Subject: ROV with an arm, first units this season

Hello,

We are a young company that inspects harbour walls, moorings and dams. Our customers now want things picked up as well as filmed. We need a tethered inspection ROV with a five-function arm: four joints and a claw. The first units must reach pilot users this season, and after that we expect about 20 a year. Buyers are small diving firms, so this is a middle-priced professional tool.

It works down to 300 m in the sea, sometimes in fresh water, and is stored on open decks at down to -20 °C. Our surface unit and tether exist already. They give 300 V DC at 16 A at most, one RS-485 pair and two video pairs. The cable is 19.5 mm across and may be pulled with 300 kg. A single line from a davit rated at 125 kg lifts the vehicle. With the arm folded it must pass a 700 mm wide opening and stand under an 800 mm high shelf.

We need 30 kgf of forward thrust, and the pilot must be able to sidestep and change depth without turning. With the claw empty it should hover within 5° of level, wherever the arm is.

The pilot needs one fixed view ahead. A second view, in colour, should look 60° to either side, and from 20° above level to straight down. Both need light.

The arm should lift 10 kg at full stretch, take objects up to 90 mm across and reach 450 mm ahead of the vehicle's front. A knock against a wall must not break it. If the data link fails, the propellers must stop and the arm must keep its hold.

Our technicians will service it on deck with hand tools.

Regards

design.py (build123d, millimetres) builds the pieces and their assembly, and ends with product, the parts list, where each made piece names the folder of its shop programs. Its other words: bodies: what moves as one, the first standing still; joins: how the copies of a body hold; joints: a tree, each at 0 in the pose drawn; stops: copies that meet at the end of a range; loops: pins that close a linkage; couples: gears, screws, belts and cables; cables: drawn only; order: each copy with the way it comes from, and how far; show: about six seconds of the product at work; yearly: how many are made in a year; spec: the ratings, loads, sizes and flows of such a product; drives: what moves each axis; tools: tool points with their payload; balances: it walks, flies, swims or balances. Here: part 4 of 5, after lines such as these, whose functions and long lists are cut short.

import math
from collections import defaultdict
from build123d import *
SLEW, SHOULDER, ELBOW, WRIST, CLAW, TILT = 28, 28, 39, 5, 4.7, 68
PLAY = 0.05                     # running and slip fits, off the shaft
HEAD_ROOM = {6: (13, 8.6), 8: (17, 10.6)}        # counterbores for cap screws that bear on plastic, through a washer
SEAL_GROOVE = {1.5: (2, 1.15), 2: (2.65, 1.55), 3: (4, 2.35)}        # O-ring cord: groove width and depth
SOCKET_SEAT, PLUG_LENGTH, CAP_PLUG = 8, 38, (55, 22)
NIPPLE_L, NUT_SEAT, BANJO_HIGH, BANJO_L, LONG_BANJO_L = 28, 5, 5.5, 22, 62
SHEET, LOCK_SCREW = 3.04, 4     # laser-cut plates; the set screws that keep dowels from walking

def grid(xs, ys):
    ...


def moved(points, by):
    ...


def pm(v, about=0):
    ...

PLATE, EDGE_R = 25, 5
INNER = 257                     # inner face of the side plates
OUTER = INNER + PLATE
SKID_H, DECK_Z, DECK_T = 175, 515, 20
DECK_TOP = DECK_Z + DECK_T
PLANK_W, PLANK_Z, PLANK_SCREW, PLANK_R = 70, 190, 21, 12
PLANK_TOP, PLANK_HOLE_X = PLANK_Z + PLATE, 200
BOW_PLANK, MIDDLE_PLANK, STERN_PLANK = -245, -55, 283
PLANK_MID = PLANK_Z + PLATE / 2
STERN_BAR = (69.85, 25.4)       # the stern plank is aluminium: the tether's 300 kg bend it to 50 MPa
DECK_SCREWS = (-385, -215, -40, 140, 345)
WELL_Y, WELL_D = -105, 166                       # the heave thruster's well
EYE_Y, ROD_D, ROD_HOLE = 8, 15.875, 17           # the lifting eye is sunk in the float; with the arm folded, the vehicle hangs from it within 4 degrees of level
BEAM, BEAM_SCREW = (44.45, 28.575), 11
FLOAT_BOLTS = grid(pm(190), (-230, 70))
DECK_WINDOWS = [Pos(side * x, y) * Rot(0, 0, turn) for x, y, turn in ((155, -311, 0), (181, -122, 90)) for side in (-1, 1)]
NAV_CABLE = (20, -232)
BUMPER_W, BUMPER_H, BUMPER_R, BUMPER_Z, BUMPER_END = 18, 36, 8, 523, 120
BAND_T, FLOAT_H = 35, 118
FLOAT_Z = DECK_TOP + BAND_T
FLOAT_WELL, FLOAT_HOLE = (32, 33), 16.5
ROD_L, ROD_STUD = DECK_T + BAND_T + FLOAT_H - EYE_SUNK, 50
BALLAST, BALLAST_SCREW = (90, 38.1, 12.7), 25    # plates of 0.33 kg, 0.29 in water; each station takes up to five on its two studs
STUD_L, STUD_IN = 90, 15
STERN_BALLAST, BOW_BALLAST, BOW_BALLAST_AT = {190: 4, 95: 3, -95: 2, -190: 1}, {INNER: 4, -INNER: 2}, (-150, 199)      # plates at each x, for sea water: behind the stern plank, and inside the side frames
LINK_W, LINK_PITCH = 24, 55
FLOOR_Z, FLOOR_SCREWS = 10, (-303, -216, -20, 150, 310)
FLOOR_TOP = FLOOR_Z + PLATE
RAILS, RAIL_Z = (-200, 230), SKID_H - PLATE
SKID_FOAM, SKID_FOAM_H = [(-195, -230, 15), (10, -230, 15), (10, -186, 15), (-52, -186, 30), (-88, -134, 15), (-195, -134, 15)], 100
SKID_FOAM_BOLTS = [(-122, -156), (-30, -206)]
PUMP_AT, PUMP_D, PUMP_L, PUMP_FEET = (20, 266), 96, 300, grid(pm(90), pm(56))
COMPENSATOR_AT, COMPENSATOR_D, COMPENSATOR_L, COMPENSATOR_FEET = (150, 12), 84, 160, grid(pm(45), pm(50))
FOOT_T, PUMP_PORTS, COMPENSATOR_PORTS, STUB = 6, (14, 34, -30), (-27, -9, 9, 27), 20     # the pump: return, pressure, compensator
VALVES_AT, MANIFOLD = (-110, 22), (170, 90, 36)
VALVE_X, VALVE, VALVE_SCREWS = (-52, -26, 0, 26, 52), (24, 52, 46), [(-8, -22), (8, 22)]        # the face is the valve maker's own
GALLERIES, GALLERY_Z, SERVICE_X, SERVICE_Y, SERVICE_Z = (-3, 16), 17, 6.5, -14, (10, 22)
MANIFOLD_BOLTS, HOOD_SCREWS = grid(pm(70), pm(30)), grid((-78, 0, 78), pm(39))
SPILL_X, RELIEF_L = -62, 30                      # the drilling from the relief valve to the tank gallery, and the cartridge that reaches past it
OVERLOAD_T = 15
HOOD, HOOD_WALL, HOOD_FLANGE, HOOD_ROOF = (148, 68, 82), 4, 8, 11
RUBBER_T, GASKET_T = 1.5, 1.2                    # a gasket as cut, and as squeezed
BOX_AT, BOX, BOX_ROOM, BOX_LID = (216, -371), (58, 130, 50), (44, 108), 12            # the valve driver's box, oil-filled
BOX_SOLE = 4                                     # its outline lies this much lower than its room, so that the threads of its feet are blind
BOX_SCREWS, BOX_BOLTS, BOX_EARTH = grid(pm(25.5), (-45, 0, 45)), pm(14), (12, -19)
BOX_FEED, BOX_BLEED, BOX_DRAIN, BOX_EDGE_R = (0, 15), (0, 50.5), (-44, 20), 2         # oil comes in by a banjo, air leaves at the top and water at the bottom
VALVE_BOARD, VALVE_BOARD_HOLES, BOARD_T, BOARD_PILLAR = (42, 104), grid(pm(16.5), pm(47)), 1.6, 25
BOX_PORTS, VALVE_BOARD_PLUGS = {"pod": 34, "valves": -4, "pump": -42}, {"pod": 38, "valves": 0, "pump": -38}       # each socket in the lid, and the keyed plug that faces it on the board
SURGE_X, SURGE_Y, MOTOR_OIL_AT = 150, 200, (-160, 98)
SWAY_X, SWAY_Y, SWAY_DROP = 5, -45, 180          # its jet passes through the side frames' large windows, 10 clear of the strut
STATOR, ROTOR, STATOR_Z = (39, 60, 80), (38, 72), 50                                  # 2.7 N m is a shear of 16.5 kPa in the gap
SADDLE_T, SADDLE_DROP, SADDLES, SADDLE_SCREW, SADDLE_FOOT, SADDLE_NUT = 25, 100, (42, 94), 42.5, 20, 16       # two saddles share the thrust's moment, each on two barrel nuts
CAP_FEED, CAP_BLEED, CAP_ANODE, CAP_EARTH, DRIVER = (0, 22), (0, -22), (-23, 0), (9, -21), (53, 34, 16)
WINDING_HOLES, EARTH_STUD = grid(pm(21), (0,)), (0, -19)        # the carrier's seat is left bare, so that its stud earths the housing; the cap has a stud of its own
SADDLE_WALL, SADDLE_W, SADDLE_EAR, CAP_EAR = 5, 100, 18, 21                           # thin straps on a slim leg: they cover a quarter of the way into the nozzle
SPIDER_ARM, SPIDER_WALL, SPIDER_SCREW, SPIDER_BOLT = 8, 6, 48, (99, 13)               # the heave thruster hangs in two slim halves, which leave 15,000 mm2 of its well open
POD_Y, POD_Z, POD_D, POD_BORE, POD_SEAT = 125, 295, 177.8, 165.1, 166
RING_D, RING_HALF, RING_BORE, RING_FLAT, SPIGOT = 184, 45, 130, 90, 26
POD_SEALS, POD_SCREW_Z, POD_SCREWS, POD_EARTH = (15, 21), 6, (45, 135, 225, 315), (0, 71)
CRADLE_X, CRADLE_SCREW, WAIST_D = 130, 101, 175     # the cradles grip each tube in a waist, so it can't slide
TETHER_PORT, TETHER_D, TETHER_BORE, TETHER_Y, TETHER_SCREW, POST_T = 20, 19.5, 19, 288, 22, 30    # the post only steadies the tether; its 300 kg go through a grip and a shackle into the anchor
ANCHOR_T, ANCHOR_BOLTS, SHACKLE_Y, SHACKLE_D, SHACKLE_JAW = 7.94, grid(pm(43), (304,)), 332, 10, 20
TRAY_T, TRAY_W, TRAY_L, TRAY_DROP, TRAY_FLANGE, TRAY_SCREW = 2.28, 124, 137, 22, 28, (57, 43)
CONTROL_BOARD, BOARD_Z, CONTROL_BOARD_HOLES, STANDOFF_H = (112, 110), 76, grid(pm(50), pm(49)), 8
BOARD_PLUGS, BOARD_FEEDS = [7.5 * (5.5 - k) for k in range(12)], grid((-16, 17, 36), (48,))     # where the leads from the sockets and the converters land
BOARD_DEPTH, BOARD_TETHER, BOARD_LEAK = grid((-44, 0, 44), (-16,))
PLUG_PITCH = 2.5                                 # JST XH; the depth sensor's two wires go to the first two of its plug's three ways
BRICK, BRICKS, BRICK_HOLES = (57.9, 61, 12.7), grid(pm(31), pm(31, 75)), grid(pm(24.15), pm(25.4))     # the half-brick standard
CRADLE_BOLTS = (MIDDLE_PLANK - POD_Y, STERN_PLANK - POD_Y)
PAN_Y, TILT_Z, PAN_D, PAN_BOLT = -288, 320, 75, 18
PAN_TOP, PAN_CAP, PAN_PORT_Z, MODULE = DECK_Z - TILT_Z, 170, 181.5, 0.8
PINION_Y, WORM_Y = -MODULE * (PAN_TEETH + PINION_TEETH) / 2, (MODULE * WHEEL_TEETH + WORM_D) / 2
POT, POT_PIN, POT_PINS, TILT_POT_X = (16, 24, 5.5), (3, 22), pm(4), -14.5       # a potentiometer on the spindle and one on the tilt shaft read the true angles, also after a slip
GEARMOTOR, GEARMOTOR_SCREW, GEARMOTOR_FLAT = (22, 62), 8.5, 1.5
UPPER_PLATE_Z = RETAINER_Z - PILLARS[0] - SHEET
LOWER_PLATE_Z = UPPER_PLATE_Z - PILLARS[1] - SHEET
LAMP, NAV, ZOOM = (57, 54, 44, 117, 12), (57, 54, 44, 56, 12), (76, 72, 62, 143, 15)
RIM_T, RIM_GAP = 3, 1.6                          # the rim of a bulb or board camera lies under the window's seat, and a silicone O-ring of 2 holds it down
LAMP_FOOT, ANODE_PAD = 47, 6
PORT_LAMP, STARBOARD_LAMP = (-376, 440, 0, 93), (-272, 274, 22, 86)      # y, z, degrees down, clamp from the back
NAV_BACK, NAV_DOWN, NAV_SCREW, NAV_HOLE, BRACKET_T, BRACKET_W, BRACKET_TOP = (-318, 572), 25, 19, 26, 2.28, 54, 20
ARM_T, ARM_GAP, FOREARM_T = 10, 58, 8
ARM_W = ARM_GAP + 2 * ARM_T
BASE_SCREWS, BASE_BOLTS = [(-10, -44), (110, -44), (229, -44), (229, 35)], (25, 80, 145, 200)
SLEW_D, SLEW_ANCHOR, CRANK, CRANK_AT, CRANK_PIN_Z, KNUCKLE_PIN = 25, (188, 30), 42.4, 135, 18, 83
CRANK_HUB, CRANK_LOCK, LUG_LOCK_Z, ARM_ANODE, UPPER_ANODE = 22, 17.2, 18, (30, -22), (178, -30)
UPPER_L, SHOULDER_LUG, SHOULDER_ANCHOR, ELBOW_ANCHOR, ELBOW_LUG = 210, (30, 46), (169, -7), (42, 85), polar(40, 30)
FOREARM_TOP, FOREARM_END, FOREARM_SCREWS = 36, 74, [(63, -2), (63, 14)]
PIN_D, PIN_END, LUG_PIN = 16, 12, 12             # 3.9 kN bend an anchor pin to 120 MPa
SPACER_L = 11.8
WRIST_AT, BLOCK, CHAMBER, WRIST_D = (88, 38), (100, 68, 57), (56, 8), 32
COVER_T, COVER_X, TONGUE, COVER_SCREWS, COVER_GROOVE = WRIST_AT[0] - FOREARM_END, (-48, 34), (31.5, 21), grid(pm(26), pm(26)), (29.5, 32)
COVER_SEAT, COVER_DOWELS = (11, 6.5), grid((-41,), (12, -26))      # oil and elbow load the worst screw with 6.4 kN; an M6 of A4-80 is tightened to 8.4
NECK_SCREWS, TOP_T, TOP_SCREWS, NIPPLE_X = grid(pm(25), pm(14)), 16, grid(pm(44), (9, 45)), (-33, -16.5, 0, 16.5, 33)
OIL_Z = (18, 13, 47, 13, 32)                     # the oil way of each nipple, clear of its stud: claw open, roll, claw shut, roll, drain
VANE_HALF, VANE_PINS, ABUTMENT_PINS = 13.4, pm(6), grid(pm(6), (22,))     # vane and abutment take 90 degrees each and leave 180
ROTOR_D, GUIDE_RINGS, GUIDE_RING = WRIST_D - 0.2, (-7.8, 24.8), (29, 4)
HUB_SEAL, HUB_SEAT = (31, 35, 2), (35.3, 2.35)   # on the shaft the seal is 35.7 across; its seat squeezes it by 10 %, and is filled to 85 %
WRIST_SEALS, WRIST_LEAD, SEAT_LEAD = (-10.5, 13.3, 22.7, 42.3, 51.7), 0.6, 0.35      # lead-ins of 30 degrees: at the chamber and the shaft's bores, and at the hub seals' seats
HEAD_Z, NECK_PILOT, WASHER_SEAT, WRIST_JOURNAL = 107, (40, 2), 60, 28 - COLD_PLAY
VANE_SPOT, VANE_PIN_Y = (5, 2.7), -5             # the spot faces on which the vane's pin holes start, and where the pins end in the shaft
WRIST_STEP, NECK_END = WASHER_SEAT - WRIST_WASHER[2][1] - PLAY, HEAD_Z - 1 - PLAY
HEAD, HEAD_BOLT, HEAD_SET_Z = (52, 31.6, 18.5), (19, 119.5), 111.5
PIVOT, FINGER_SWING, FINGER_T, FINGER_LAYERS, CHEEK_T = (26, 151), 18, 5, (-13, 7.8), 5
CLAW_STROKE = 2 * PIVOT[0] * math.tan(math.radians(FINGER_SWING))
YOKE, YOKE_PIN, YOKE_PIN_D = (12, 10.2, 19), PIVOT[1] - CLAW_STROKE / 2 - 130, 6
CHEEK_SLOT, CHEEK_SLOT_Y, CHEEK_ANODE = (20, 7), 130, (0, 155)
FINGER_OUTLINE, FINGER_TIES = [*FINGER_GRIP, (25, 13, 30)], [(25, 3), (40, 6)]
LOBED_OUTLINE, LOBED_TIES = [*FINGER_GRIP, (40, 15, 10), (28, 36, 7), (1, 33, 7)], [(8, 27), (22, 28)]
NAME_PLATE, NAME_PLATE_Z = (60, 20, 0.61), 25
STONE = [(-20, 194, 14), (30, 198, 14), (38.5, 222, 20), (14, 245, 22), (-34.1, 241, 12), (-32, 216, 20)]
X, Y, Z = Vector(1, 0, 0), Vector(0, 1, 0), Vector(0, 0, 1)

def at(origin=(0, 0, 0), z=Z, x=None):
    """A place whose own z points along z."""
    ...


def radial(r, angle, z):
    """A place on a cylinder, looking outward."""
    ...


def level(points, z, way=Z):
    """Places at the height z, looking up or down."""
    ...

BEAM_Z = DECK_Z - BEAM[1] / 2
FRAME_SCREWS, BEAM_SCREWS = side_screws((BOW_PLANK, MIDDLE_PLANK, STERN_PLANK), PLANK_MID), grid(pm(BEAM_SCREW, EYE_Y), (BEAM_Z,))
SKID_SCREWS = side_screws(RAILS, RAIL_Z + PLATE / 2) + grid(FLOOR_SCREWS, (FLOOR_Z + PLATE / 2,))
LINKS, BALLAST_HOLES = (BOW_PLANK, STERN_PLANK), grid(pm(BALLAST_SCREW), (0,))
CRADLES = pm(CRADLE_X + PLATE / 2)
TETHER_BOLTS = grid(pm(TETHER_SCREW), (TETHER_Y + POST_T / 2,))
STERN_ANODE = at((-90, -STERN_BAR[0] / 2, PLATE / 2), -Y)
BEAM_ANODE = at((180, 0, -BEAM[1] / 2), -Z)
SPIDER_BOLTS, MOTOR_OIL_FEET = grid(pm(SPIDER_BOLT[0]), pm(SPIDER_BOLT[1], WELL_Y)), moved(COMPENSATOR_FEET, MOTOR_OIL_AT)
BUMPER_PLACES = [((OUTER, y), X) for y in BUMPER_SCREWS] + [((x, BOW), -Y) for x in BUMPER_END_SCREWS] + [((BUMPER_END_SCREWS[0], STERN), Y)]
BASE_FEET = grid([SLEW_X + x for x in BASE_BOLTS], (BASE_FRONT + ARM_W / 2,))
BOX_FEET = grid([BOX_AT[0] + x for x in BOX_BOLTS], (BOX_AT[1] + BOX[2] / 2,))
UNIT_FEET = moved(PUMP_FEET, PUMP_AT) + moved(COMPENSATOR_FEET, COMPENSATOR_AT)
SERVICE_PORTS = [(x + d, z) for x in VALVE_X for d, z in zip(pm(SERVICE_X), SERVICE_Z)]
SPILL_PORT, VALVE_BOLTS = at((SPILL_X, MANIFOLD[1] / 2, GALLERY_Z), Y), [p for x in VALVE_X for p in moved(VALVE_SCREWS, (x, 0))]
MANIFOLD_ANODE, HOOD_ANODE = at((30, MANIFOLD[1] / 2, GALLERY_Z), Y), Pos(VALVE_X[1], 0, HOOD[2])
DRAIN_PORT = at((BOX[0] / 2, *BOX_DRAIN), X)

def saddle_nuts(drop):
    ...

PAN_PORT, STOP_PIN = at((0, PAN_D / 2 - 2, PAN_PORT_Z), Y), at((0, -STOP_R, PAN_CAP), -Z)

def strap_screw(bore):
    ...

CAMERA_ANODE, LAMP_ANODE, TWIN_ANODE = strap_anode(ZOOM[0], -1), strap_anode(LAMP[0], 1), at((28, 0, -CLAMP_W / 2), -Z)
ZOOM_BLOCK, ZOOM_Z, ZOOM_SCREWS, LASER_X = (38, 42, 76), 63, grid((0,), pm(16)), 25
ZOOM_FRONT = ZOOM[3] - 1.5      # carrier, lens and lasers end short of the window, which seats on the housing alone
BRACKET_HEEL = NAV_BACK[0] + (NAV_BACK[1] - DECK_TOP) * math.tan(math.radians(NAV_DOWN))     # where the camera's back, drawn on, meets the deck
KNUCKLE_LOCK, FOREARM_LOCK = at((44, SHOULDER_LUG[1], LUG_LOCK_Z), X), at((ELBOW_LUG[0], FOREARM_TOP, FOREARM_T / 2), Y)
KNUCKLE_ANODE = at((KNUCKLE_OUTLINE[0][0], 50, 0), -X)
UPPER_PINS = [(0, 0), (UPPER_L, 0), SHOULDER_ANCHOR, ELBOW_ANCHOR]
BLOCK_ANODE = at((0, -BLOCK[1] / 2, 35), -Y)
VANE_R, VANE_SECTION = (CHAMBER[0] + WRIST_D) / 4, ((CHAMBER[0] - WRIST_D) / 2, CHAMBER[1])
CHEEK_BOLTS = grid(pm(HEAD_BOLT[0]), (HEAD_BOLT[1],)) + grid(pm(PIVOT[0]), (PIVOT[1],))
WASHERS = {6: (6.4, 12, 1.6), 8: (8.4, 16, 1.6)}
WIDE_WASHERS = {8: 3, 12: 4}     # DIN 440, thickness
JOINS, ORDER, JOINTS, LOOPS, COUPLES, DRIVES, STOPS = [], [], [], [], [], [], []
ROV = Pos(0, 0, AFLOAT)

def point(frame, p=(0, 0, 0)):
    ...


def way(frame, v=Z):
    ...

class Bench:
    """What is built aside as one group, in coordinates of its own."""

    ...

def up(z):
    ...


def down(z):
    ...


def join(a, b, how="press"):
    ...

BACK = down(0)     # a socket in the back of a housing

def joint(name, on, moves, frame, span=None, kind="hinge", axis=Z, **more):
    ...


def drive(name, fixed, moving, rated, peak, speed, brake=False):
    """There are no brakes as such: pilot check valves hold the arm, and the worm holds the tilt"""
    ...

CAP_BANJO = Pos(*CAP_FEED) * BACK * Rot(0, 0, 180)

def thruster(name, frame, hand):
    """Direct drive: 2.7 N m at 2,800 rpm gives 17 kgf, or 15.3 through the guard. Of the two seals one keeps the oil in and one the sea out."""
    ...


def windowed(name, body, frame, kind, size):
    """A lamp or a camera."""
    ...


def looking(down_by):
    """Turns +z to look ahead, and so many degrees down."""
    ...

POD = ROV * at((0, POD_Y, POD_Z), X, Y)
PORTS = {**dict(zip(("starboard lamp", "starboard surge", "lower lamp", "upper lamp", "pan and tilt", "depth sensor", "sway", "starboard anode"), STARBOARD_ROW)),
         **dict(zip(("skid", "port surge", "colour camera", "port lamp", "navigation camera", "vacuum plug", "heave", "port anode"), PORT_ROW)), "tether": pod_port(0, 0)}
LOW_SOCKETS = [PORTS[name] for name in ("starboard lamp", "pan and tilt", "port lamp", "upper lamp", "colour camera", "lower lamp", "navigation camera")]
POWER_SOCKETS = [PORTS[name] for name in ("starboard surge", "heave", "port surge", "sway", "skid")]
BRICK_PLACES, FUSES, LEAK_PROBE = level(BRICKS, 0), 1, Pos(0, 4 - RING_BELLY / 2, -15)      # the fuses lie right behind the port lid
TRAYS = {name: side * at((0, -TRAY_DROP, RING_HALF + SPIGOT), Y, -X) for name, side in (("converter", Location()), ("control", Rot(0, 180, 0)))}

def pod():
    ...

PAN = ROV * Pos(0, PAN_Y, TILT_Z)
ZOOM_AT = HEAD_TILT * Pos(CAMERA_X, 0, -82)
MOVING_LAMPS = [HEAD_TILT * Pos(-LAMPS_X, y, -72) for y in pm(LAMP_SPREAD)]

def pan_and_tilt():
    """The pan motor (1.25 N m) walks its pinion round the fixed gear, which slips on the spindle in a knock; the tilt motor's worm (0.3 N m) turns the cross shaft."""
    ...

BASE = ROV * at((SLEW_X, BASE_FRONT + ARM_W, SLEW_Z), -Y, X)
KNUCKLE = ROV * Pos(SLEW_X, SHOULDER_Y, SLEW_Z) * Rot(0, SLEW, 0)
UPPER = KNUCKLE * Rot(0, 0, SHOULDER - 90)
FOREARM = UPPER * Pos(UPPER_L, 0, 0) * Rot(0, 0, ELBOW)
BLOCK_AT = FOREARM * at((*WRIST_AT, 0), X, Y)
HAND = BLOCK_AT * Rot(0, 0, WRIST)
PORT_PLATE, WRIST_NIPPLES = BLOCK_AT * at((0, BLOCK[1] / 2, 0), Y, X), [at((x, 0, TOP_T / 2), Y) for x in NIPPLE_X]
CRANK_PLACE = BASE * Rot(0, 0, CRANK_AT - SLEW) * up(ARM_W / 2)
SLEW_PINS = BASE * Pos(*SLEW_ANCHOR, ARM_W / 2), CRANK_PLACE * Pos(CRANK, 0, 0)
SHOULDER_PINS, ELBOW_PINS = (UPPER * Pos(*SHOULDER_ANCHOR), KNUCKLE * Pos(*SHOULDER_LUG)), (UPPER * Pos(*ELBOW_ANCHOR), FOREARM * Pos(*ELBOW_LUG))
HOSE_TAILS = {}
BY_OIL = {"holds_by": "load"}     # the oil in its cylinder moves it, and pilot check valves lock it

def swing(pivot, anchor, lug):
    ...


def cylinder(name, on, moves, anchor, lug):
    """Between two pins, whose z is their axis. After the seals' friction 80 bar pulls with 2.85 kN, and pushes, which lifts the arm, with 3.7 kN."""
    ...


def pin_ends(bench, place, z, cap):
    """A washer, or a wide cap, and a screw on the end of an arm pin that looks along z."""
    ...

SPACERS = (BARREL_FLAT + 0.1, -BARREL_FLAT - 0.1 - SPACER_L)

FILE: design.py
def claw():
    opened = CLAW_STROKE / 2 + PIVOT[0] * math.tan(math.radians(CLAW))
    ram = Bench("claw ram", "claw rod", HAND * up(opened))
    ram.fit("Claw rod")
    piston = ram.fit("Claw piston", come=-Z)
    ram.seal(13, 1.5, up(24))
    gland = Bench("claw gland", "wrist", HAND)
    gland.fit("Claw gland")
    gland.seal(13, 1.5, up(58))
    gland.seal(7.5, 1.5, up(52))
    blade, stop = Bench("vane", "wrist", HAND), Bench("abutment", "forearm", BLOCK_AT)
    vane = blade.fit("Vane")
    stop.fit("Abutment")
    for bench, side in ((blade, -1), (stop, 1)):
        bench.stretch("Vane seal", at((-side * RUBBER_T / 2, side * VANE_R, CHAMBER[1] / 2), X * side, Y * side))
    rotor = Bench("wrist rotor", "wrist", HAND)
    shaft = rotor.fit("Wrist shaft")
    rotor.take(blade, -Y, 40)
    rotor.fit("Dowel 4x20", *[at((x, VANE_PIN_Y, CHAMBER[1] / 2), -Y) for x in VANE_PINS], travel=30, join=(shaft, "press"))
    rotor.take(stop, Y, 40)      # it lies on the shaft between the hub seals, goes into the chamber with it, and is then pinned by the cover
    rotor.stretch("Hub seal", up(-HUB_SEAL[2]), up(CHAMBER[1]))
    rotor.seal(28, 2, *[up(z) for z in WRIST_SEALS])
    rotor.stretch("Guide ring", *[up(z) for z in GUIDE_RINGS])
    cover = Bench("wrist cover", "forearm", BLOCK_AT)
    back = cover.fit("Wrist cover")
    cover.fit("Dowel 4x12", *level(ABUTMENT_PINS + COVER_DOWELS, -5.5), join=(back, "press"))
    cover.seal(60, 1.5, up(-SEAL_GROOVE[1.5][1] / 2))
    neck = Bench("neck", "forearm", BLOCK_AT)
    neck.fit("Flanged bush 28x32x20", down(NECK_END), come=Z, join=(neck.fit("Neck"), "press"))
    neck.fit("Wrist washer", down(WASHER_SEAT))
    unit = Bench("forearm", "forearm", BLOCK_AT)
    block = unit.fit("Wrist block")
    unit.take(rotor, -Z)
    unit.take(cover, -Z)
    unit.screw("Cover", 6, 20, *level(COVER_SCREWS, COVER_SEAT[1] - COVER_T, -Z))
    unit.take(neck, Z)
    unit.screw("Cap", 4, 12, *level(NECK_SCREWS, 63))
    unit.fit("Port plug", *[at((math.copysign(BLOCK[0] / 2, x), 0, z), X * math.copysign(1, x)) for x, z in zip(NIPPLE_X[::4], OIL_Z[::4])], travel=20)
    unit.anode(BLOCK_ANODE)
    roll = Rot(0, 0, WRIST)
    unit.fit("Claw head", roll * up(HEAD_Z), body="wrist")
    unit.take(ram, Z)
    unit.take(gland, Z)
    unit.screw("Set", 5, 16, *[roll * radial(24 - PLAY / 2, a, HEAD_SET_Z) for a in (0, 180)], body="wrist")
    yoke = unit.fit("Yoke", roll * up(130 + opened), body="claw rod")
    unit.fit("Dowel 6x30", roll * at((0, -15, 130 + opened + YOKE_PIN), Y), travel=50, body="claw rod", join=(yoke, "press"))
    flat = roll * at(z=Y, x=-X)          # the cheeks' plane: x across, y along
    fingers = [(name, piece, ties, roll * at((side * PIVOT[0], 0, PIVOT[1]), Y * side, Z) * Rot(0, 0, CLAW))
               for side, name, piece, ties in ((1, "lobed finger", "Lobed finger", LOBED_TIES), (-1, "plain finger", "Finger", FINGER_TIES))]
    outer, inner = (z - FINGER_T / 2 for z in FINGER_LAYERS)
    for name, piece, ties, pivot in fingers:     # the plates interleave, so the inner one of each finger goes in first
        unit.fit(piece, pivot * up(inner), travel=40, body=name)
    for name, piece, ties, pivot in fingers:
        away = Vector(way(pivot, -Z))
        unit.fit("Finger post", *[pivot * p for p in level(ties, outer + FINGER_T)], come=away, travel=30, body=name)
        unit.fit(piece, pivot * up(outer), come=away, travel=40, body=name)
        unit.screw("Button", 4, 12, *[pivot * p for p in level(ties, inner + FINGER_T) + level(ties, outer, -Z)], body=name)
        joint(name, "wrist", name, BLOCK_AT * pivot, (-FINGER_SWING - CLAW, FINGER_SWING - CLAW))
        LOOPS.append({"between": [name, "claw rod"], "type": "slot", "at": point(HAND, (0, 0, 130 + opened + YOKE_PIN)), "axis": way(BLOCK_AT * pivot), "along": way(BLOCK_AT * pivot, Y)})
    unit.fit("Pivot sleeve", *[flat * Pos(x, PIVOT[1], -HEAD[1] / 2) for x in pm(PIVOT[0])], travel=40, body="wrist")
    unit.fit("Cheek", flat * up(HEAD[1] / 2), flat * Rot(0, 180, 0) * up(HEAD[1] / 2), travel=30, body="wrist")
    unit.screw("Cap", 6, 50, *[flat * p for p in level(CHEEK_BOLTS, HEAD[1] / 2 + CHEEK_T)], body="wrist")
    unit.fit("Lock nut M6", *[flat * p for p in level(CHEEK_BOLTS, -HEAD[1] / 2 - CHEEK_T, -Z)], travel=20, body="wrist")
    unit.anode(flat * Pos(*CHEEK_ANODE) * down(-HEAD[1] / 2 - CHEEK_T), body="wrist")
    blank = flat * Pos(*CHEEK_ANODE, HEAD[1] / 2 + CHEEK_T)     # the same thread in the upper cheek
    unit.fit("Washer M6", blank, travel=20, body="wrist")
    unit.screw("Button", 6, 6, blank * up(WASHERS[6][2]), body="wrist")
    joint("wrist", "forearm", "wrist", HAND, (-90 - WRIST, 90 - WRIST))
    joint("claw", "wrist", "claw rod", HAND * up(PIVOT[1]), (-opened, CLAW_STROKE - opened), "slide")
    drive("wrist", block, vane, 8, 10, 45, brake=True)            # 80 bar on 96 mm2 at a radius of 22 is 16.9 N m, and seals and guide rings take 6.3
    drive("claw", shaft, piston, 1100, 1180, 12, brake=True)      # 180 N at the tips
    return unit


def arm():
    """From the knuckle outward."""
    forearm = claw()
    to_link = BLOCK_AT.inverse() * FOREARM
    inside = ARM_GAP / 2 - FOREARM_T - 1.1
    plates = []
    for side, z in ((-1, -inside - FOREARM_T), (1, inside)):
        plate = Bench(f"forearm plate {len(plates) + 1}", "forearm", FOREARM)
        plates.append(plate.fit("Forearm plate", up(z)))
        plate.fit("Flanged bush 16x18x8", at(Z * side * (inside + FOREARM_T), -Z * side), come=Z * side, join=(plates[-1], "press"))
        forearm.take(plate, Y * side)
        forearm.screw("Button", 6, 20, *[to_link * p for p in level(FOREARM_SCREWS, side * (inside + FOREARM_T), Z * side)])
        if side < 0:
            forearm.fit("Dowel 12x55", to_link * Pos(*ELBOW_LUG, -27.5), join=(plates[-1], "press"))
            forearm.fit("Eye spacer", to_link * Pos(*ELBOW_LUG, -inside))
            forearm.take(cylinder("elbow", "upper arm", "forearm", *ELBOW_PINS), Y)
            forearm.fit("Eye spacer", to_link * Pos(*ELBOW_LUG, inside - SPACER_L))
    forearm.screw("Set", LOCK_SCREW, 10, to_link * at((ELBOW_LUG[0], ELBOW_LUG[1] + LUG_PIN / 2 + 10, inside + FOREARM_T / 2), Y))
    ports = Bench("port plate", "forearm", PORT_PLATE)
    ports.fit("Name plate", Pos(0, -NAME_PLATE_Z, TOP_T), join=(ports.fit("Port plate"), "glue"))
    ports.seal(6, 1.5, *[Pos(x, -z, SEAL_GROOVE[1.5][1] / 2) for x, z in zip(NIPPLE_X, OIL_Z)])
    ports.fit("Hose nipple", *WRIST_NIPPLES, travel=20)
    forearm.take(ports, Y)
    forearm.screw("Cap", 5, 25, *[at((x, BLOCK[1] / 2 + TOP_T, z), Y) for x, z in TOP_SCREWS])
    forearm.fit("Hose end", *[BLOCK_AT.inverse() * PORT_PLATE * p * up(NUT_SEAT) for p in WRIST_NIPPLES], travel=8)
    root = Bench("knuckle", "slew", KNUCKLE)
    knuckle = root.fit("Knuckle")
    for side in (Z, -Z):
        root.fit("Flanged bush 16x18x8", at(side * (ARM_GAP / 2 - 1.1), -side), come=side, join=(knuckle, "press"))
    root.anode(KNUCKLE_ANODE)
    root.take(cylinder("shoulder", "upper arm", "slew", *SHOULDER_PINS), X)
    root.fit("Dowel 12x55", Pos(*SHOULDER_LUG, -27.5), join=(knuckle, "press"))
    root.screw("Set", LOCK_SCREW, 8, KNUCKLE_LOCK)
    unit = Bench("arm", "upper arm", UPPER)
    unit.fit("Upper arm plate", up(-ARM_W / 2))
    unit.anode(*level([UPPER_ANODE], -ARM_W / 2, -Z))
    unit.fit("Arm pin", *level(UPPER_PINS, 0))
    unit.fit("Pin spacer", *level(UPPER_PINS[2:], SPACERS[1]))
    unit.take(root, Z)
    unit.take(forearm, Z)
    unit.fit("Pin spacer", *level(UPPER_PINS[2:], SPACERS[0]))
    unit.fit("Upper arm plate", up(ARM_GAP / 2))
    for k, p in enumerate(UPPER_PINS):
        pin_ends(unit, Pos(*p), (1, -1), k < 2)
    joint("shoulder", "slew", "upper arm", UPPER, swing(UPPER, *SHOULDER_PINS), **BY_OIL)      # 0 to 80
    joint("elbow", "upper arm", "forearm", FOREARM, swing(FOREARM, *ELBOW_PINS), **BY_OIL)     # -11 to 87
    return unit


def slew_base():
    crank = Bench("slew crank", "slew", CRANK_PLACE)
    lever = crank.fit("Slew crank")
    crank.fit("Slew shaft", up(-ARM_W / 2))
    crank.fit("Dowel 8x40", radial(-20, 90, CRANK_PIN_Z), travel=60, join=(lever, "press"))
    crank.screw("Set", LOCK_SCREW, 5, Pos(0, CRANK_LOCK, CRANK_PIN_Z + 4 + 5))
    crank.take(cylinder("slew", "frame", "slew", *SLEW_PINS), X)
    crank.fit("Dowel 12x55", Pos(CRANK, 0, -27.5), join=(lever, "press"))
    back = Bench("back plate", "frame", BASE)
    back.fit("Flanged bush 25x28x10", down(ARM_T), come=Z, join=(back.fit("Back plate"), "press"))
    unit = Bench("slew base", "frame", BASE)
    unit.fit("Flanged bush 25x28x10", up(ARM_W - ARM_T), come=-Z, join=(unit.fit("Slew base"), "press"))
    middle = Pos(*SLEW_ANCHOR, ARM_W / 2)
    unit.fit("Arm pin", middle, come=-Z)
    unit.fit("Pin spacer", middle * up(SPACERS[0]), come=-Z)
    unit.take(crank, -Z)
    unit.fit("Pin spacer", middle * up(SPACERS[1]), come=-Z)
    unit.take(back, -Z)
    unit.screw("Cap", 6, 25, *level(BASE_SCREWS, 0, -Z))
    pin_ends(unit, middle, (1, -1), False)
    unit.fit("Anode", *level([ARM_ANODE], 0, -Z), travel=20)
    joint("slew", "frame", "slew", KNUCKLE, swing(CRANK_PLACE, *SLEW_PINS), axis=Y, **BY_OIL)     # 0 to 90
    return unit


VALVES = ROV * Pos(*VALVES_AT, FLOOR_TOP)
HOOD_TOP = MANIFOLD[2] + GASKET_T + HOOD[2]
HOOD_PORT, HOOD_BLEED, HOOD_BANJO = Pos(VALVE_X[-1], 0, HOOD_TOP), up(HOOD_TOP), Pos(VALVE_X[0], 0, HOOD_TOP) * Rot(0, 0, -60)
SERVICE_NIPPLES = [at((x, -MANIFOLD[1] / 2, z), -Y) for x, z in SERVICE_PORTS]
SUPPLY_NIPPLES = [at((MANIFOLD[0] / 2, y, GALLERY_Z), X) for y in GALLERIES]
BOX_PLACE = ROV * at((*BOX_AT, FLOOR_TOP + BOX[1] / 2 + BOX_SOLE), Y, -X)
LID_TOP = BOX[2] + GASKET_T + BOX_LID
BOX_SOCKETS, BOX_BANJO = {name: Pos(0, y, LID_TOP) for name, y in BOX_PORTS.items()}, Pos(*BOX_FEED, LID_TOP)


def valve_pack():
    unit = Bench("valve pack", "frame", VALVES)
    unit.fit("Manifold")
    length, width, height = MANIFOLD
    unit.fit("Hose nipple", *SERVICE_NIPPLES, travel=20)
    unit.fit("Supply nipple", *SUPPLY_NIPPLES, travel=20)
    unit.fit("Relief valve", at((-length / 2, GALLERIES[0], GALLERY_Z), -X), travel=RELIEF_L + 2)
    unit.fit("Port plug", SPILL_PORT, travel=20)
    unit.fit("Gallery plug", at((-length / 2, GALLERIES[1], GALLERY_Z), -X), travel=20)
    unit.fit("Anode", MANIFOLD_ANODE, travel=20)
    unit.fit("Overload valve", *level(grid(VALVE_X, (0,)), height))
    unit.fit("Valve", *level(grid(VALVE_X, (0,)), height + OVERLOAD_T))
    unit.screw("Cap", 4, 45, *level(VALVE_BOLTS, height + OVERLOAD_T + 24))
    unit.fit("Hood gasket", up(height))
    hood = Bench("valve hood", "frame", VALVES)      # its socket goes in first, and is wired to the coils while the hood lies beside them
    hood.fit("Valve hood", up(height + GASKET_T))
    hood.socket(HOOD_PORT)
    hood.anode(up(height + GASKET_T) * HOOD_ANODE)
    unit.take(hood, Z)
    unit.screw("Cap", 4, 16, *level(HOOD_SCREWS, height + GASKET_T + HOOD_FLANGE))
    unit.fit("Banjo", HOOD_BANJO, travel=20)
    unit.fit("Port plug", HOOD_BLEED, travel=20)
    unit.fit("Cap plug", HOOD_PORT, travel=40)
    unit.fit("Hose end", *[p * up(NUT_SEAT) for p in SERVICE_NIPPLES], travel=8)
    unit.fit("Supply hose end", *[p * up(NUT_SEAT) for p in SUPPLY_NIPPLES], travel=8)
    return unit


def driver_box():
    """The lid is wired on the bench: sockets first, then the board with its headers toward them."""
    feed, valves, pump = (BOX_SOCKETS[name] for name in ("pod", "valves", "pump"))
    under = BOX[2] + GASKET_T
    lid = Bench("driver lid", "frame", BOX_PLACE)
    lid.fit("Driver lid", up(under))
    lid.socket(feed, pump, power=True)
    lid.socket(valves)
    lid.earth(Pos(*BOX_EARTH) * down(under))
    lid.fit(f"Pillar M3x{BOARD_PILLAR}", *level(VALVE_BOARD_HOLES, under, -Z))
    lid.fit("Valve board", up(under - BOARD_PILLAR - BOARD_T), come=-Z)
    lid.screw("Cap", 3, 6, *level(VALVE_BOARD_HOLES, under - BOARD_PILLAR - BOARD_T, -Z))
    unit = Bench("driver box", "frame", BOX_PLACE)
    unit.fit("Driver box")
    unit.fit("Box gasket", up(BOX[2]))
    unit.take(lid, Z)
    unit.screw("Cap", 3, 20, *level(BOX_SCREWS, LID_TOP))
    unit.fit("Port plug", Pos(*BOX_BLEED, LID_TOP), DRAIN_PORT, travel=20)
    unit.fit("Banjo", BOX_BANJO, travel=20)
    unit.plug(feed, pump, power=True)
    unit.plug(valves)
    return unit


def side(port):
    return at((INNER if port else -OUTER, 0, 0), X, Y)


def through_side(points, port, sunk=HEAD_ROOM[8][1]):
    return [at(((OUTER - sunk) * (1 if port else -1), y, z), X * (1 if port else -1)) for y, z in points]

def skid():
    unit = Bench("skid", "frame", ROV)
    unit.fit("Skid floor", up(FLOOR_Z))
    base = slew_base()
    unit.take(base, Z)
    unit.washered(8, 35, *level(BASE_FEET, FLOOR_Z + HEAD_ROOM[8][1], -Z))
    for group, feet, length in ((valve_pack(), moved(MANIFOLD_BOLTS, VALVES_AT), 30), (driver_box(), BOX_FEET, 25)):
        unit.take(group, Z)
        unit.washered(6, length, *level(feet, FLOOR_Z + HEAD_ROOM[6][1], -Z))
    unit.fit("Pump unit", Pos(*PUMP_AT, FLOOR_TOP))
    unit.fit("Compensator", Pos(*COMPENSATOR_AT, FLOOR_TOP))
    unit.screw("Cap", 6, 25, *level(UNIT_FEET, FLOOR_TOP + FOOT_T))
    unit.fit("Skid foam", up(FLOOR_TOP))
    unit.fit("Wide washer M8", *level(SKID_FOAM_BOLTS, FLOOR_TOP + SKID_FOAM_H))
    unit.screw("Cap", 8, 120, *level(SKID_FOAM_BOLTS, FLOOR_TOP + SKID_FOAM_H + WIDE_WASHERS[8]))
    unit.fit("Port skid side", side(True), come=X)
    unit.fit("Plank", *[Pos(0, y, RAIL_Z) for y in RAILS])
    unit.fit("Starboard skid side", side(False), come=-X)
    for port, sign in ((True, 1), (False, -1)):
        unit.washered(8, 40, *through_side(SKID_SCREWS, port))
        unit.fit("Link plate", *[at((sign * OUTER, y, PLANK_MID - LINK_PITCH / 2), X * sign, Z) for y in LINKS], travel=30)
        unit.screw("Button", 8, 40, *through_side(grid(LINKS, (PLANK_MID - LINK_PITCH,)), port, -SHEET))
        inside = [at((sign * INNER, y, PLANK_MID - LINK_PITCH), -X * sign) for y in LINKS]
        for piece, z in (("Washer M8", 0), ("Lock nut M8", WASHERS[8][2])):
            unit.fit(piece, *[p * up(z) for p in inside])
            unit.steps[-1] = {"put": unit.steps[-1]["put"], "path": [[-15 * sign, 0, 0], [0, 0, 100]]}
    unit.take(arm(), -Y)
    head, nut = (ROV.inverse() * KNUCKLE * at((0, KNUCKLE_PIN, side * (ARM_GAP / 2 - 1.1)), Z * side) for side in (1, -1))     # one fitted bolt frees the whole arm
    unit.fit("Shoulder screw", head, travel=68, body="slew")
    unit.fit("Washer M6", nut, travel=12, body="slew")
    unit.fit("Lock nut M6", nut * up(WASHERS[6][2]), travel=12, body="slew")
    return unit


# The three that lie level have their bleeds uppermost
THRUSTERS = {"port surge": (ROV * at((SURGE_X, SURGE_Y, DECK_Z - SADDLE_DROP), Y, X), "Right"), "starboard surge": (ROV * at((-SURGE_X, SURGE_Y, DECK_Z - SADDLE_DROP), Y, X), "Left"),
             "sway": (ROV * at((SWAY_X, SWAY_Y, PLANK_TOP + SWAY_DROP), X, -Y), "Right"), "heave": (ROV * Pos(0, WELL_Y, DECK_Z - SADDLE_T - SADDLES[0]), "Left")}
FIXED_LAMPS = [ROV * Pos(x, y, z) * looking(dip) * up(-back) for x, (y, z, dip, back) in zip(pm(INNER - LAMP_FOOT)[::-1], (PORT_LAMP, STARBOARD_LAMP))]
SHACKLE = at((0, SHACKLE_Y, PLANK_TOP + ANCHOR_T - SHACKLE_JAW / 2), Z, Y)
NAV_AT = ROV * Pos(0, *NAV_BACK) * looking(NAV_DOWN)
MOTOR_OIL = Pos(*MOTOR_OIL_AT, DECK_Z) * Rot(180, 0, 0)      # the thrusters' compensator hangs under the deck


def mount_thruster(bench, name):
    """Saddles first, then the thruster and the caps that squeeze it."""
    frame, hand = THRUSTERS[name]
    piece, drop, turn, length, under = ("Sway saddle", SWAY_DROP, 180, 50, PLATE) if name == "sway" else ("Saddle", SADDLE_DROP, 0, 35, DECK_T - HEAD_ROOM[6][1])
    seats = [bench.frame.inverse() * frame * Rot(0, 0, turn) * up(z) for z in SADDLES]
    away, halves = Vector(way(seats[0], Y)), []
    for k, seat in enumerate(seats):
        stand = Bench(f"{name} saddle {k + 1}", "frame", bench.frame * seat)
        halves.append(stand.fit(piece))
        stand.fit("Barrel nut M6", *saddle_nuts(drop), travel=30)
        bench.take(stand, away, 100)
        bench.washered(6, length, *[seat * at((x, -drop - under, SADDLE_T / 2), -Y) for x in pm(SADDLE_FOOT)])
    unit = thruster(name, frame, hand)
    bench.take(unit, away, 200)
    halves += bench.fit("Saddle cap", *seats, come=away, travel=100)
    bench.screw("Flanged", 6, 40, *[seat * at((x, CAP_EAR, SADDLE_T / 2), Y) for seat in seats for x in pm(SADDLE_SCREW)])
    for half in halves:
        join(half, unit.housing, "clamp")


def mount_heave(deck):
    """The spider is clamped round it on the bench; it goes up its well, and is bolted through the deck."""
    unit = thruster("heave", *THRUSTERS["heave"])
    seat = up(SADDLES[0])
    for turn in (seat, seat * Rot(0, 0, 180)):
        join(unit.fit("Spider half", turn, come=Vector(way(turn, Y)), travel=60), unit.housing, "clamp")
    screws, nuts = ([seat * at((x, side * SPIDER_ARM, SADDLE_T / 2), Y * side) for x in pm(SPIDER_SCREW)] for side in (-1, 1))
    unit.washered(6, 30, *screws)
    unit.nuts(6, *nuts)
    deck.take(unit, -Z)
    deck.washered(6, 50, *level(SPIDER_BOLTS, DECK_TOP - HEAD_ROOM[6][1]))
    deck.nuts(6, *level(SPIDER_BOLTS, DECK_Z - SADDLE_T, -Z))


def top_deck():
    unit = Bench("deck", "frame", ROV)
    unit.fit("Deck", up(DECK_Z))
    unit.fit("Compensator", MOTOR_OIL)
    unit.screw("Cap", 6, 25, *level(MOTOR_OIL_FEET, DECK_Z - FOOT_T, -Z))
    for name in ("port surge", "starboard surge"):
        mount_thruster(unit, name)
    mount_heave(unit)
    unit.take(pan_and_tilt(), -Z)
    unit.washered(6, 25, *level(grid(pm(PAN_BOLT), (PAN_Y - PAN_BOLT,)), DECK_TOP - HEAD_ROOM[6][1]))
    unit.fit("Nav bracket", Pos(0, BRACKET_HEEL, DECK_TOP))
    unit.screw("Cap", 6, 35, *level(grid(pm(PAN_BOLT), (PAN_Y + PAN_BOLT,)), DECK_TOP + BRACKET_T))
    nav = ROV.inverse() * NAV_AT
    unit.take(windowed("navigation camera", "frame", NAV_AT, "Nav", NAV), Vector(way(nav)), 100)
    unit.screw("Cap", 4, 8, *[nav * p for p in level(grid(pm(NAV_SCREW), (0,)), -BRACKET_T, -Z)])
    unit.plug(nav * BACK)
    return unit


def ballast(bench):
    """Plates stacked on each station's studs, under lock nuts."""
    stations = [(at((x, STERN_PLANK + STERN_BAR[0] / 2, PLANK_MID), Y, X), count) for x, count in STERN_BALLAST.items()]
    stations += [(at((x, *BOW_BALLAST_AT), (-x, 0, 0), Y), count) for x, count in BOW_BALLAST.items()]
    for station, count in stations:
        bench.fit(f"Stud M8x{STUD_L}", *[station * p for p in level(BALLAST_HOLES, STUD_L - STUD_IN)], travel=STUD_IN + 2)
        for k in range(count):
            bench.fit("Ballast", station * up(k * BALLAST[2]), travel=STUD_L)
        bench.nuts(8, *[station * p for p in level(BALLAST_HOLES, count * BALLAST[2])], travel=STUD_L)


def vehicle():
    unit = Bench("vehicle", "frame", ROV)
    unit.fit("Port frame", side(True))
    for piece, y in (("Plank", BOW_PLANK), ("Middle plank", MIDDLE_PLANK), ("Stern plank", STERN_PLANK)):
        unit.fit(piece, Pos(0, y, PLANK_Z), come=-X)
    unit.fit("Starboard frame", side(False), come=-X)
    for port in (True, False):
        unit.washered(8, 40, *through_side(FRAME_SCREWS, port))
    unit.anode(Pos(0, STERN_PLANK, PLANK_Z) * STERN_ANODE)
    seats = [at((x - PLATE / 2, POD_Y, POD_Z), X, Y) for x in CRADLES]
    cradles = unit.fit("Pod cradle", *seats, come=Z)
    unit.washered(8, 45, *[s * at((x, -55, PLATE / 2), Y) for s in seats for x in CRADLE_BOLTS])
    housing = pod()
    unit.take(housing, Z)
    caps = unit.fit("Cradle cap", *seats, come=Z)
    unit.screw("Flanged", 8, 70, *[s * at((x, 46, PLATE / 2), Y) for s in seats for x in pm(CRADLE_SCREW)])
    for halves, tube in zip(zip(cradles, caps), housing.tubes[::-1]):
        for half in halves:
            join(half, tube, "clamp")
    grip = at((0, TETHER_Y, POD_Z), Y, -X)
    unit.fit("Tether anchor", up(PLANK_TOP), come=Y)
    unit.fit("Tether post", grip, come=Z)
    unit.screw("Cap", 8, 55, *level(TETHER_BOLTS, PLANK_TOP - STERN_BAR[1], -Z))
    unit.screw("Cap", 8, 45, *level(ANCHOR_BOLTS, PLANK_TOP + ANCHOR_T))
    unit.nuts(8, *level(ANCHOR_BOLTS, PLANK_TOP - STERN_BAR[1], -Z), washer=False)
    unit.fit("Shackle", SHACKLE, come=Y, travel=40, body="shackle")
    unit.fit("Shackle pin", SHACKLE, travel=45, body="shackle")      # tightened against the bow's ear and moused with wire, which is left off
    joint("shackle", "frame", "shackle", ROV * SHACKLE, (-40, 40), slack=True)
    unit.fit("Tether cap", grip, come=Z)
    unit.washered(8, 40, *[grip * at((x, 20, POST_T / 2), Y) for x in pm(TETHER_SCREW)])
    ballast(unit)
    mount_thruster(unit, "sway")
    for frame, (y, z, dip, back), port in zip(FIXED_LAMPS, (PORT_LAMP, STARBOARD_LAMP), (True, False)):
        place = ROV.inverse() * frame * up(back) * Rot(0, 0, 180 * port)
        held = unit.fit("Lamp strap", place, come=X * (-1 if port else 1), travel=50)
        unit.washered(8, 30, *through_side([(y, z)], port))
        unit.anode(place * LAMP_ANODE)
        lamp = windowed(f"{'port' if port else 'starboard'} lamp", "frame", frame, "Lamp", LAMP)
        unit.take(lamp, Vector(way(place)), 160)
        unit.screw("Cap", 4, 18, place * strap_screw(LAMP[0]))
        join(held, lamp.housing, "clamp")
    beam = Bench("lifting beam", "frame", ROV * Pos(0, EYE_Y, BEAM_Z))
    beam.fit("Lifting beam")
    beam.anode(BEAM_ANODE)
    beam.fit("Lifting rod", up(BEAM[1] / 2))
    beam.fit("Wide washer M12", down(-BEAM[1] / 2), travel=25)
    beam.fit("Lock nut M12", down(-BEAM[1] / 2 - WIDE_WASHERS[12]), travel=20)
    unit.take(beam, Z)
    for port in (True, False):
        unit.washered(8, 40, *through_side(BEAM_SCREWS, port))
    unit.take(top_deck(), Z)
    unit.washered(8, 30, *level(grid(pm(INNER + PLATE / 2), DECK_SCREWS), DECK_TOP - HEAD_ROOM[8][1]))
    for turn in (Location(), Rot(0, 180, 0)):
        place = up(BUMPER_Z) * turn
        unit.fit("Bumper", place, come=Z)
        unit.screw("Countersunk", 6, 35, *[place * at(Vector(p) + out * BUMPER_W, out) for p, out in BUMPER_PLACES])
    band = Bench("band", "frame", ROV * up(DECK_TOP))
    band.fit("Deck foam", *[window * down(0) for window in DECK_WINDOWS], join=(band.fit("Band"), "glue"))
    unit.take(band, Z)
    unit.fit("Float", up(FLOAT_Z))
    seat = FLOAT_Z + FLOAT_H - FLOAT_WELL[1]
    unit.fit("Wide washer M8", *level(FLOAT_BOLTS, seat))
    unit.screw("Cap", 8, 140, *level(FLOAT_BOLTS, seat + WIDE_WASHERS[8]))
    eye = Pos(0, EYE_Y, DECK_Z)
    unit.fit("Wide washer M12", eye * up(ROD_L), travel=25)
    unit.fit("Eye nut M12", eye * up(ROD_L + WIDE_WASHERS[12]) * Rot(0, 0, 90), travel=30)
    unit.take(skid(), -Z)
    for port in (True, False):
        unit.screw("Button", 8, 50, *through_side(grid(LINKS, (PLANK_MID,)), port, -SHEET))
    unit.fit("Stone", ROV.inverse() * HAND * at(z=Y, x=-X) * Rot(0, 180, 0), come=Vector(way(HAND, Y)), body="stone")
    joint("stone", "wrist", "stone", HAND * up(STONE[2][1]), (0, 150), "slide", -Y, loose=True, after={"slew": -SLEW, "wrist": -WRIST, "claw": 6})
    ORDER.extend(unit.steps)


vehicle()


# ---------------------------------------------------------------- cables and hoses
# Leads and hoses are tied to the frame and to each other every 150 or so, and the ties are left off
CABLES, HOSE_PITCH, RING_WALL, EARTH = [], 6.5, 26, "green and yellow plastic"


def via(*points, body="frame", frame=ROV):
    return [(body, (frame * Pos(*p)).position) for p in points]


def cable(d, start, corners, end, finish="black rubber", straight=(4, 4), sunk=0):
    """From one (body, place) to another, each looking along its z. The run leaves them straight, for so many diameters, and rounds each corner widely; it may start sunk in a hole."""
    ends = [(body, place.position) for body, place in (start, end)]
    stubs = [(body, (place * up(n * d)).position) for (body, place), n in zip((start, end), straight)]
    line = [ends[0], stubs[0], *corners, stubs[1], ends[1]]
    legs = [(a[0], (a[1] + b[1]) / 2, (b[1] - a[1]).normalized()) for a, b in zip(line, line[1:])]
    stops = [*([(start[0], (start[1] * up(-sunk)).position, legs[0][2])] if sunk else []), (*ends[0], legs[0][2]), *legs[1:-1], (*ends[1], legs[-1][2])]
    CABLES.append({"d": d, "finish": finish, "through": [[body, [round(v, 2) for v in p], [round(v, 4) for v in heading]] for body, p, heading in stops]})


def wire(d, frame, *stops, body="frame", finish="red plastic"):
    """A short run inside a housing, through (point, heading) pairs."""
    CABLES.append({"d": d, "finish": finish, "through": [[(s[2] if len(s) > 2 else body), point(frame, s[0]), way(frame, Vector(s[1]).normalized())] for s in stops]})


def plugged(socket):
    return "frame", socket * up(SOCKET_SEAT + PLUG_LENGTH)


def capped(housing, angle, body="frame"):
    return body, housing * radial(CAP_PLUG[0] / 2, angle, -CAP_PLUG[1] / 2)


def leads():
    """One moulded lead from the pod to each unit, and the tether."""
    port = {name: plugged(POD * p) for name, p in PORTS.items()}
    motor = {name: plugged(frame * BACK) for name, (frame, _) in THRUSTERS.items()}
    under_pod = lambda side: via((side * 70, 295, 355), (side * 85, 285, 280), (side * 70, 230, 215), (side * 70, 125, 180))
    cable(5, port["starboard lamp"], under_pod(-1) + via((-105, 30, 232), (-112, -115, 245), (-185, -135, 235)), capped(FIXED_LAMPS[1], 270), straight=(6, 8))
    cable(5, port["pan and tilt"], via((-55, -40, 458), (-58, -165, 485)), plugged(PAN * PAN_PORT), straight=(7, 7))
    cable(5, port["port lamp"], via((60, 30, 462), (100, -60, 462), (105, -190, 458)), capped(FIXED_LAMPS[0], 180), straight=(7, 9))
    cable(5, port["upper lamp"], via((-55, 30, 468), (-100, -60, 468), (-105, -205, 474), (-150, -260, 488), (-172, -305, 466), (-108, -305, 458), (-60, -305, 490), (-52, -255, 490)),
          capped(MOVING_LAMPS[1], -35, "tilt"), straight=(7, 6))
    # The colour camera's and the lower lamp's leads hang in a loop behind the head, which they pay out as it pans and tilts
    cable(5, port["colour camera"], via((65, 115, 480), (82, -40, 451), (115, -145, 450), (165, -150, 380), (170, -150, 288), (95, -140, 288), (92, -138, 360)), capped(ZOOM_AT, -90, "tilt"), straight=(8, 8))
    cable(5, port["lower lamp"], via((-55, 115, 482), (-68, 20, 460), (-110, -60, 452), (-135, -130, 448), (-172, -135, 370), (-178, -135, 265), (-103, -122, 265), (-100, -115, 335)), capped(MOVING_LAMPS[0], -90, "tilt"), straight=(8, 8))
    cable(5, port["navigation camera"], via((55, -40, 455), (60, -150, 455), (40, -190, 455), (*NAV_CABLE, 470), (*NAV_CABLE, 560)), plugged(NAV_AT * BACK), straight=(7, 8))
    for side, name in ((-1, "starboard surge"), (1, "port surge")):
        cable(7, port[name], via((side * 82, 228, 440), (side * 92, 165, 415), (side * 92, 110, 415)), motor[name], straight=(5, 6.3))
    cable(7, port["heave"], via((5, -100, 305)), motor["heave"], straight=(5, 5.5))
    cable(7, port["sway"], via((-90, -62, 315)), motor["sway"], straight=(5.5, 7))
    box = {name: plugged(BOX_PLACE * p) for name, p in BOX_SOCKETS.items()}
    cable(7, port["skid"], under_pod(1) + via((90, -20, 160), (160, -130, 136)), box["pod"], straight=(4.5, 8))
    cable(7, box["valves"], via((70, -100, 110), (45, -25, 160)), capped(VALVES * HOOD_PORT * BACK, 10), straight=(8, 5))
    cable(7, box["pump"], via((245, -110, 62), (245, 20, 80), (245, PUMP_AT[1] - 45, 85)), ("frame", ROV * at((PUMP_AT[0] + PUMP_L / 2, PUMP_AT[1], FLOOR_TOP + PUMP_D / 2 + 2), X)), straight=(8, 8))
    start, heading = Vector(0, 600, 375), Vector(0, 3, 4) / 5
    wire(TETHER_D, ROV, ((0, POD_Y + RING_FLAT + SOCKET_SEAT + PLUG_LENGTH, POD_Z), Y), ((0, TETHER_Y + POST_T + 10, POD_Z), Y), ((0, 450, 280), Y),
         (tuple(start), heading), (tuple(start + heading * 150), heading), finish="#e9c81c plastic")
    wire(TETHER_D + 3, ROV, (tuple(start), heading), (tuple(start + heading * 120), heading), finish="stainless steel")
    bow, leg = SHACKLE * Pos(37, 0, 0), Vector(0, 1, 1)
    eye = [((-12, *tuple(start)[1:]), -leg), ((-16, bow.position.Y + 12, bow.position.Z + 12), -leg, "shackle")]
    wire(4, ROV, *eye, (tuple(bow.position), X, "shackle"), *[((-p[0], *p[1:]), leg, *body) for p, _, *body in eye[::-1]], finish="stainless steel")


def tails(place, d, ports):
    return [("frame", ROV * place * at((x, -d / 2 - STUB, d / 2 + 2), -Y)) for x in ports]


def hoses():
    """Nine hoses pass the slew base three by three, and loop round the outside of the arm."""
    pump, tank = tails(Pos(*PUMP_AT, FLOOR_TOP), PUMP_D, PUMP_PORTS), tails(Pos(*COMPENSATOR_AT, FLOOR_TOP), COMPENSATOR_D, COMPENSATOR_PORTS)
    service = [("frame", VALVES * p * up(NIPPLE_L)) for p in SERVICE_NIPPLES]
    wrist = [("forearm", PORT_PLATE * p * up(NIPPLE_L)) for p in WRIST_NIPPLES]
    for nipple, tail, x, y in zip(SUPPLY_NIPPLES[::-1], pump, PUMP_PORTS, GALLERIES[::-1]):
        cable(8, ("frame", VALVES * nipple * up(NIPPLE_L)), via((PUMP_AT[0] + x, VALVES_AT[1] + y + 70, FLOOR_TOP + GALLERY_Z)), tail, straight=((x + 17) / 8, 5))
    cable(6, tank[0], via((40, -85, 85), (-10, 30, 85)), pump[2], straight=(5, 8))
    cable(6, tank[2], via((60, -100, 135), (-75, -60, 160)), ("frame", VALVES * HOOD_BANJO * at((BANJO_L, 0, BANJO_HIGH), X)), straight=(6, 5))
    cable(6, tank[3], via((150, -200, 100)), ("frame", BOX_PLACE * BOX_BANJO * at((BANJO_L, 0, BANJO_HIGH), X)), straight=(6, 6))
    branches = [[(75, -55, -14)], [(95, -92, 0), (140, -55, 14)], [(45, -55, -52), (62, 40, -56)], [(110, -60, -52), (140, 20, -56)]]
    ends = [*HOSE_TAILS["shoulder"], *HOSE_TAILS["elbow"], *wrist]
    slew, shoulder, elbow, roll, claw = (service[n:n + 2] for n in range(0, len(service), 2))     # each valve's two lines
    for k, (start, end) in enumerate(zip([*shoulder, *elbow, claw[0], roll[0], claw[1], roll[1], tank[1]], ends)):
        out, high = (k // 3 - 1) * HOSE_PITCH, (1 - k % 3) * HOSE_PITCH
        run = via((-205 - out, -112 + out, 75 + high), *[(-243 - out, y, 80 + high) for y in (-170, -240, -345)]) + via((-50 - out, 15, high), body="slew", frame=KNUCKLE)
        run += via((25, -62 - out, high), *(branches[k] if k < 4 else [(120, -78 - out, high), (195, -50 - out, high)]), body="upper arm", frame=UPPER)
        n = max(k - 4, 0)
        if k >= 4:
            run += via((8, -54 - 1.5 * out, 14 + high), (38 - 1.5 * n, -38, 38 + 7 * (n % 2)), body="forearm", frame=FOREARM)
        cable(6, start, run, end, straight=(5, 5 if k < 4 else 4.3 + 0.1 * n))
    for start, end, x in zip(slew, HOSE_TAILS["slew"][::-1], (-243, -235)):
        cable(6, start, via((x, -150, 100), (x, -225, 102), (x, -275, 110), (x, -283, 160)), end, straight=(4, 4))


def motor_hoses():
    """From their compensator to the four thrusters."""
    runs = {"starboard surge": [(-240, 200, 462), (-240, 194.5, 393)], "port surge": [(-60, 222, 480), (62, 195, 480), (62, 194.5, 393)],
            "sway": [(-62, 205, 462), (-68, 60, 425), (-60, 18, 378)], "heave": [(-70, 190, 480), (-66, 60, 445), (-92, -30, 442.5), (-92, -83, 442.5)]}
    for tail, (name, corners), stub in zip(tails(MOTOR_OIL, COMPENSATOR_D, COMPENSATOR_PORTS), runs.items(), (7, 10, 8, 5.5)):
        cable(6, tail, via(*corners), ("frame", THRUSTERS[name][0] * CAP_BANJO * at((BANJO_L, 0, BANJO_HIGH), X)), straight=(stub, 6.5 if name == "sway" else 4))


def pair(d, frame, *stops, body="frame", across=X):
    """Both leads of a part, side by side."""
    for side, finish in zip(pm(0.55 * d), ("red plastic", "black plastic")):
        wire(d, frame * Pos(across * side), *stops, body=body, finish=finish)


def wiring():
    """Inside the housings."""
    for frame, _ in THRUSTERS.values():
        pair(2, frame, ((0, 0, 0), Z), ((0, 6, 20), (0, 1, 2)))
        wire(1.5, frame, ((0, -2, 0), Z), ((0, -2, 27), Z), ((0, -7, 32.5), -Y), ((0, EARTH_STUD[1] + 3.5, 34.8), -Y), finish=EARTH)
        wire(1.5, frame, ((-3.5, EARTH_STUD[1], 34.8), -X), ((-12, -20, 25), -Z), ((-2, CAP_EARTH[1], 15.2), X), ((CAP_EARTH[0] - 3.5, CAP_EARTH[1], 15.2), X), finish=EARTH)
        for x, _ in WINDING_HOLES:
            pair(2.5, frame, ((x, 0, 30), Z), ((x, 0, STATOR_Z), Z), across=Y)
    for frame, body in [*[(f, "frame") for f in FIXED_LAMPS], *[(f, "tilt") for f in MOVING_LAMPS]]:
        pair(2, frame, ((0, 0, 0), Z), ((0, 0, LAMP[3] - RIM_GAP - 50), Z), body=body)
    pair(2, NAV_AT, ((0, 0, 0), Z), ((0, 0, NAV[3] - RIM_GAP - 32), Z))
    pair(1.5, ZOOM_AT, ((0, 0, 0), Z), ((0, 0, ZOOM_Z), Z), body="tilt", across=Y)
    for x in pm(LASER_X):
        pair(1, ZOOM_AT, ((x / 11, 0, 0), Z), ((x / 11, 0, 14), Z), ((x, 0, ZOOM_Z - 10), Z), ((x, 0, ZOOM_FRONT - 22), Z), body="tilt", across=Y)
    for y, end in ((-1.2, ((0, PINION_Y + GEARMOTOR[0] / 2, 45), (0, -1, -2), "pan")), (1.2, ((0, 7, 70), (0, 1, -2), "pan"))):
        pair(2, PAN, ((0, PAN_D / 2 - 2, PAN_PORT_Z - y), -Y), ((0, 8, PAN_PORT_Z - y), -Y), ((0, y, PAN_PORT_Z - 8), -Z), ((0, y, 106), -Z), ((0, y, 92), -Z, "pan"), end)
    pot_z, gap_z = UPPER_PLATE_Z + SHEET + POT[2] / 2, UPPER_PLATE_Z - 1.5
    for x in (-0.8, 0, 0.8):       # three leads to each potentiometer
        wire(0.7, PAN * Pos(x, 0, 0), ((0, PAN_D / 2 - 2, PAN_PORT_Z), -Y), ((0, 8, PAN_PORT_Z), -Y), ((0, 0, PAN_PORT_Z - 8), -Z), ((0, 0, 106), -Z), ((0, 0, gap_z + 3), -Z, "pan"),
             ((0, 3, gap_z), Y, "pan"), ((0, 15, gap_z), Y, "pan"), ((0, 18.6, (gap_z + pot_z) / 2), Z, "pan"), ((0, 15, pot_z), -Y, "pan"), ((0, POT[1] / 2, pot_z), -Y, "pan"))
        wire(0.7, PAN * Pos(x, 0, 0), ((0, PAN_D / 2 - 2, PAN_PORT_Z + 2), -Y), ((0, 6, PAN_PORT_Z + 2), -Y), ((0, -3, PAN_PORT_Z - 7), -Z), ((0, -3, 106), -Z), ((0, -3, 92), -Z, "pan"),
             ((0, -3, LOWER_PLATE_Z), -Z, "pan"), ((TILT_POT_X + POT[2] / 2, 0, POT[1] / 2), -Z, "pan"))
    fuses, board = POD * TRAYS["converter"], POD * TRAYS["control"]
    on_board = lambda x, y=-48, dx=0: ("frame", board * Pos(x + dx, y + BOARD_Z, STANDOFF_H - TRAY_T + BOARD_T))
    on_brick = lambda n, x, y=0: ("frame", fuses * BRICK_PLACES[n] * Pos(x, y, BRICK[2]))
    mouth = lambda socket: ("frame", POD * socket * down(-RING_WALL))
    for k, socket in enumerate(LOW_SOCKETS + POWER_SOCKETS):
        cable(2.5, mouth(socket), [], on_board(BOARD_PLUGS[k]), straight=(8, 10), sunk=RING_WALL)
    for k, socket in enumerate(POWER_SOCKETS):
        cable(3, mouth(socket), [], on_brick(FUSES, 8 * (k - 2), -18), straight=(6, 8), sunk=RING_WALL)
    tether = mouth(PORTS["tether"])
    cable(5, tether, via((25, 25, 45), frame=POD), on_brick(FUSES, 0), straight=(5, 7), sunk=RING_WALL)
    lug = "frame", POD * at((POD_EARTH[0], POD_EARTH[1] - 3.5, RING_HALF + SPIGOT + 1.2), -Y)
    cable(2, tether, via((25, 35, RING_HALF + SPIGOT + 14), frame=POD), lug, finish=EARTH, straight=(10, 2), sunk=RING_WALL)
    cable(2.5, tether, [], on_board(*BOARD_TETHER), straight=(8, 14), sunk=RING_WALL)
    for k, n in enumerate(n for n in range(len(BRICKS)) if n != FUSES):
        cable(3, on_brick(FUSES, 6 * k - 6, 20), [], on_brick(n, 0, 15), straight=(7, 7))
        cable(3, on_brick(n, 0, -10), [], on_board(*BOARD_FEEDS[k]), straight=(10, 10))
    for x in pm(1.2):
        cable(2, mouth(PORTS["depth sensor"] * Pos(x, 0, 0)), via((-20, 15, x - 50), frame=POD), on_board(*BOARD_DEPTH, x - PLUG_PITCH / 2), straight=(8, 12), sunk=RING_WALL - 7)
        cable(2, ("frame", POD * LEAK_PROBE * Pos(x, 0, 0) * down(0)), via((x, -5, -50), (10 + x, 15, -80), frame=POD), on_board(*BOARD_LEAK, x), straight=(8, 12))
    for x in VALVE_X:
        top = MANIFOLD[2] + OVERLOAD_T + VALVE[2]
        pair(1.5, VALVES, ((VALVE_X[-1], 0, HOOD_TOP), -Z), ((VALVE_X[-1], 0, HOOD_TOP - HOOD_ROOF - 1), -Z), *[((p, 0, top + 4.5), -X) for p in (VALVE_X[-1] - 7, x + 5) if x < VALVE_X[-1]], ((x - 3, 4, top), (-1, 1, -1)), across=Y)
    for name, y in BOX_PORTS.items():
        wire(3, BOX_PLACE, ((0, y, LID_TOP), -Z), ((0, y, BOX[2]), -Z), ((0, VALVE_BOARD_PLUGS[name], BOX[2] + GASKET_T - BOARD_PILLAR), -Z))
    # The pump's 300 V and earth pass from socket to socket under the lid
    under, first, last = BOX[2] + GASKET_T, BOX_PORTS["pod"], BOX_PORTS["pump"]
    for x, finish in zip(pm(2.2), ("red plastic", "black plastic")):
        wire(1.5, BOX_PLACE, ((x, first, LID_TOP), -Z), ((x, first, under + 1), -Z), ((x, first - 5, under - 4), -Y), ((x, last + 5, under - 4), -Y), ((x, last, under + 1), Z), ((x, last, LID_TOP), Z), finish=finish)
    for y, side in ((first, -1), (last, 1)):
        heading = Vector(BOX_EARTH[0], BOX_EARTH[1] - y).normalized()
        wire(1.5, BOX_PLACE, ((0, y + 2.2 * side, LID_TOP), -Z), ((0, y + 2.2 * side, under + 2), -Z), (tuple(Vector(0, y + 2.2 * side, under - 2.5) + heading * 5), heading),
             (tuple(Vector(*BOX_EARTH, under - 1.2) - heading * 3.5), heading), finish=EARTH)


leads()
hoses()
motor_hoses()
wiring()
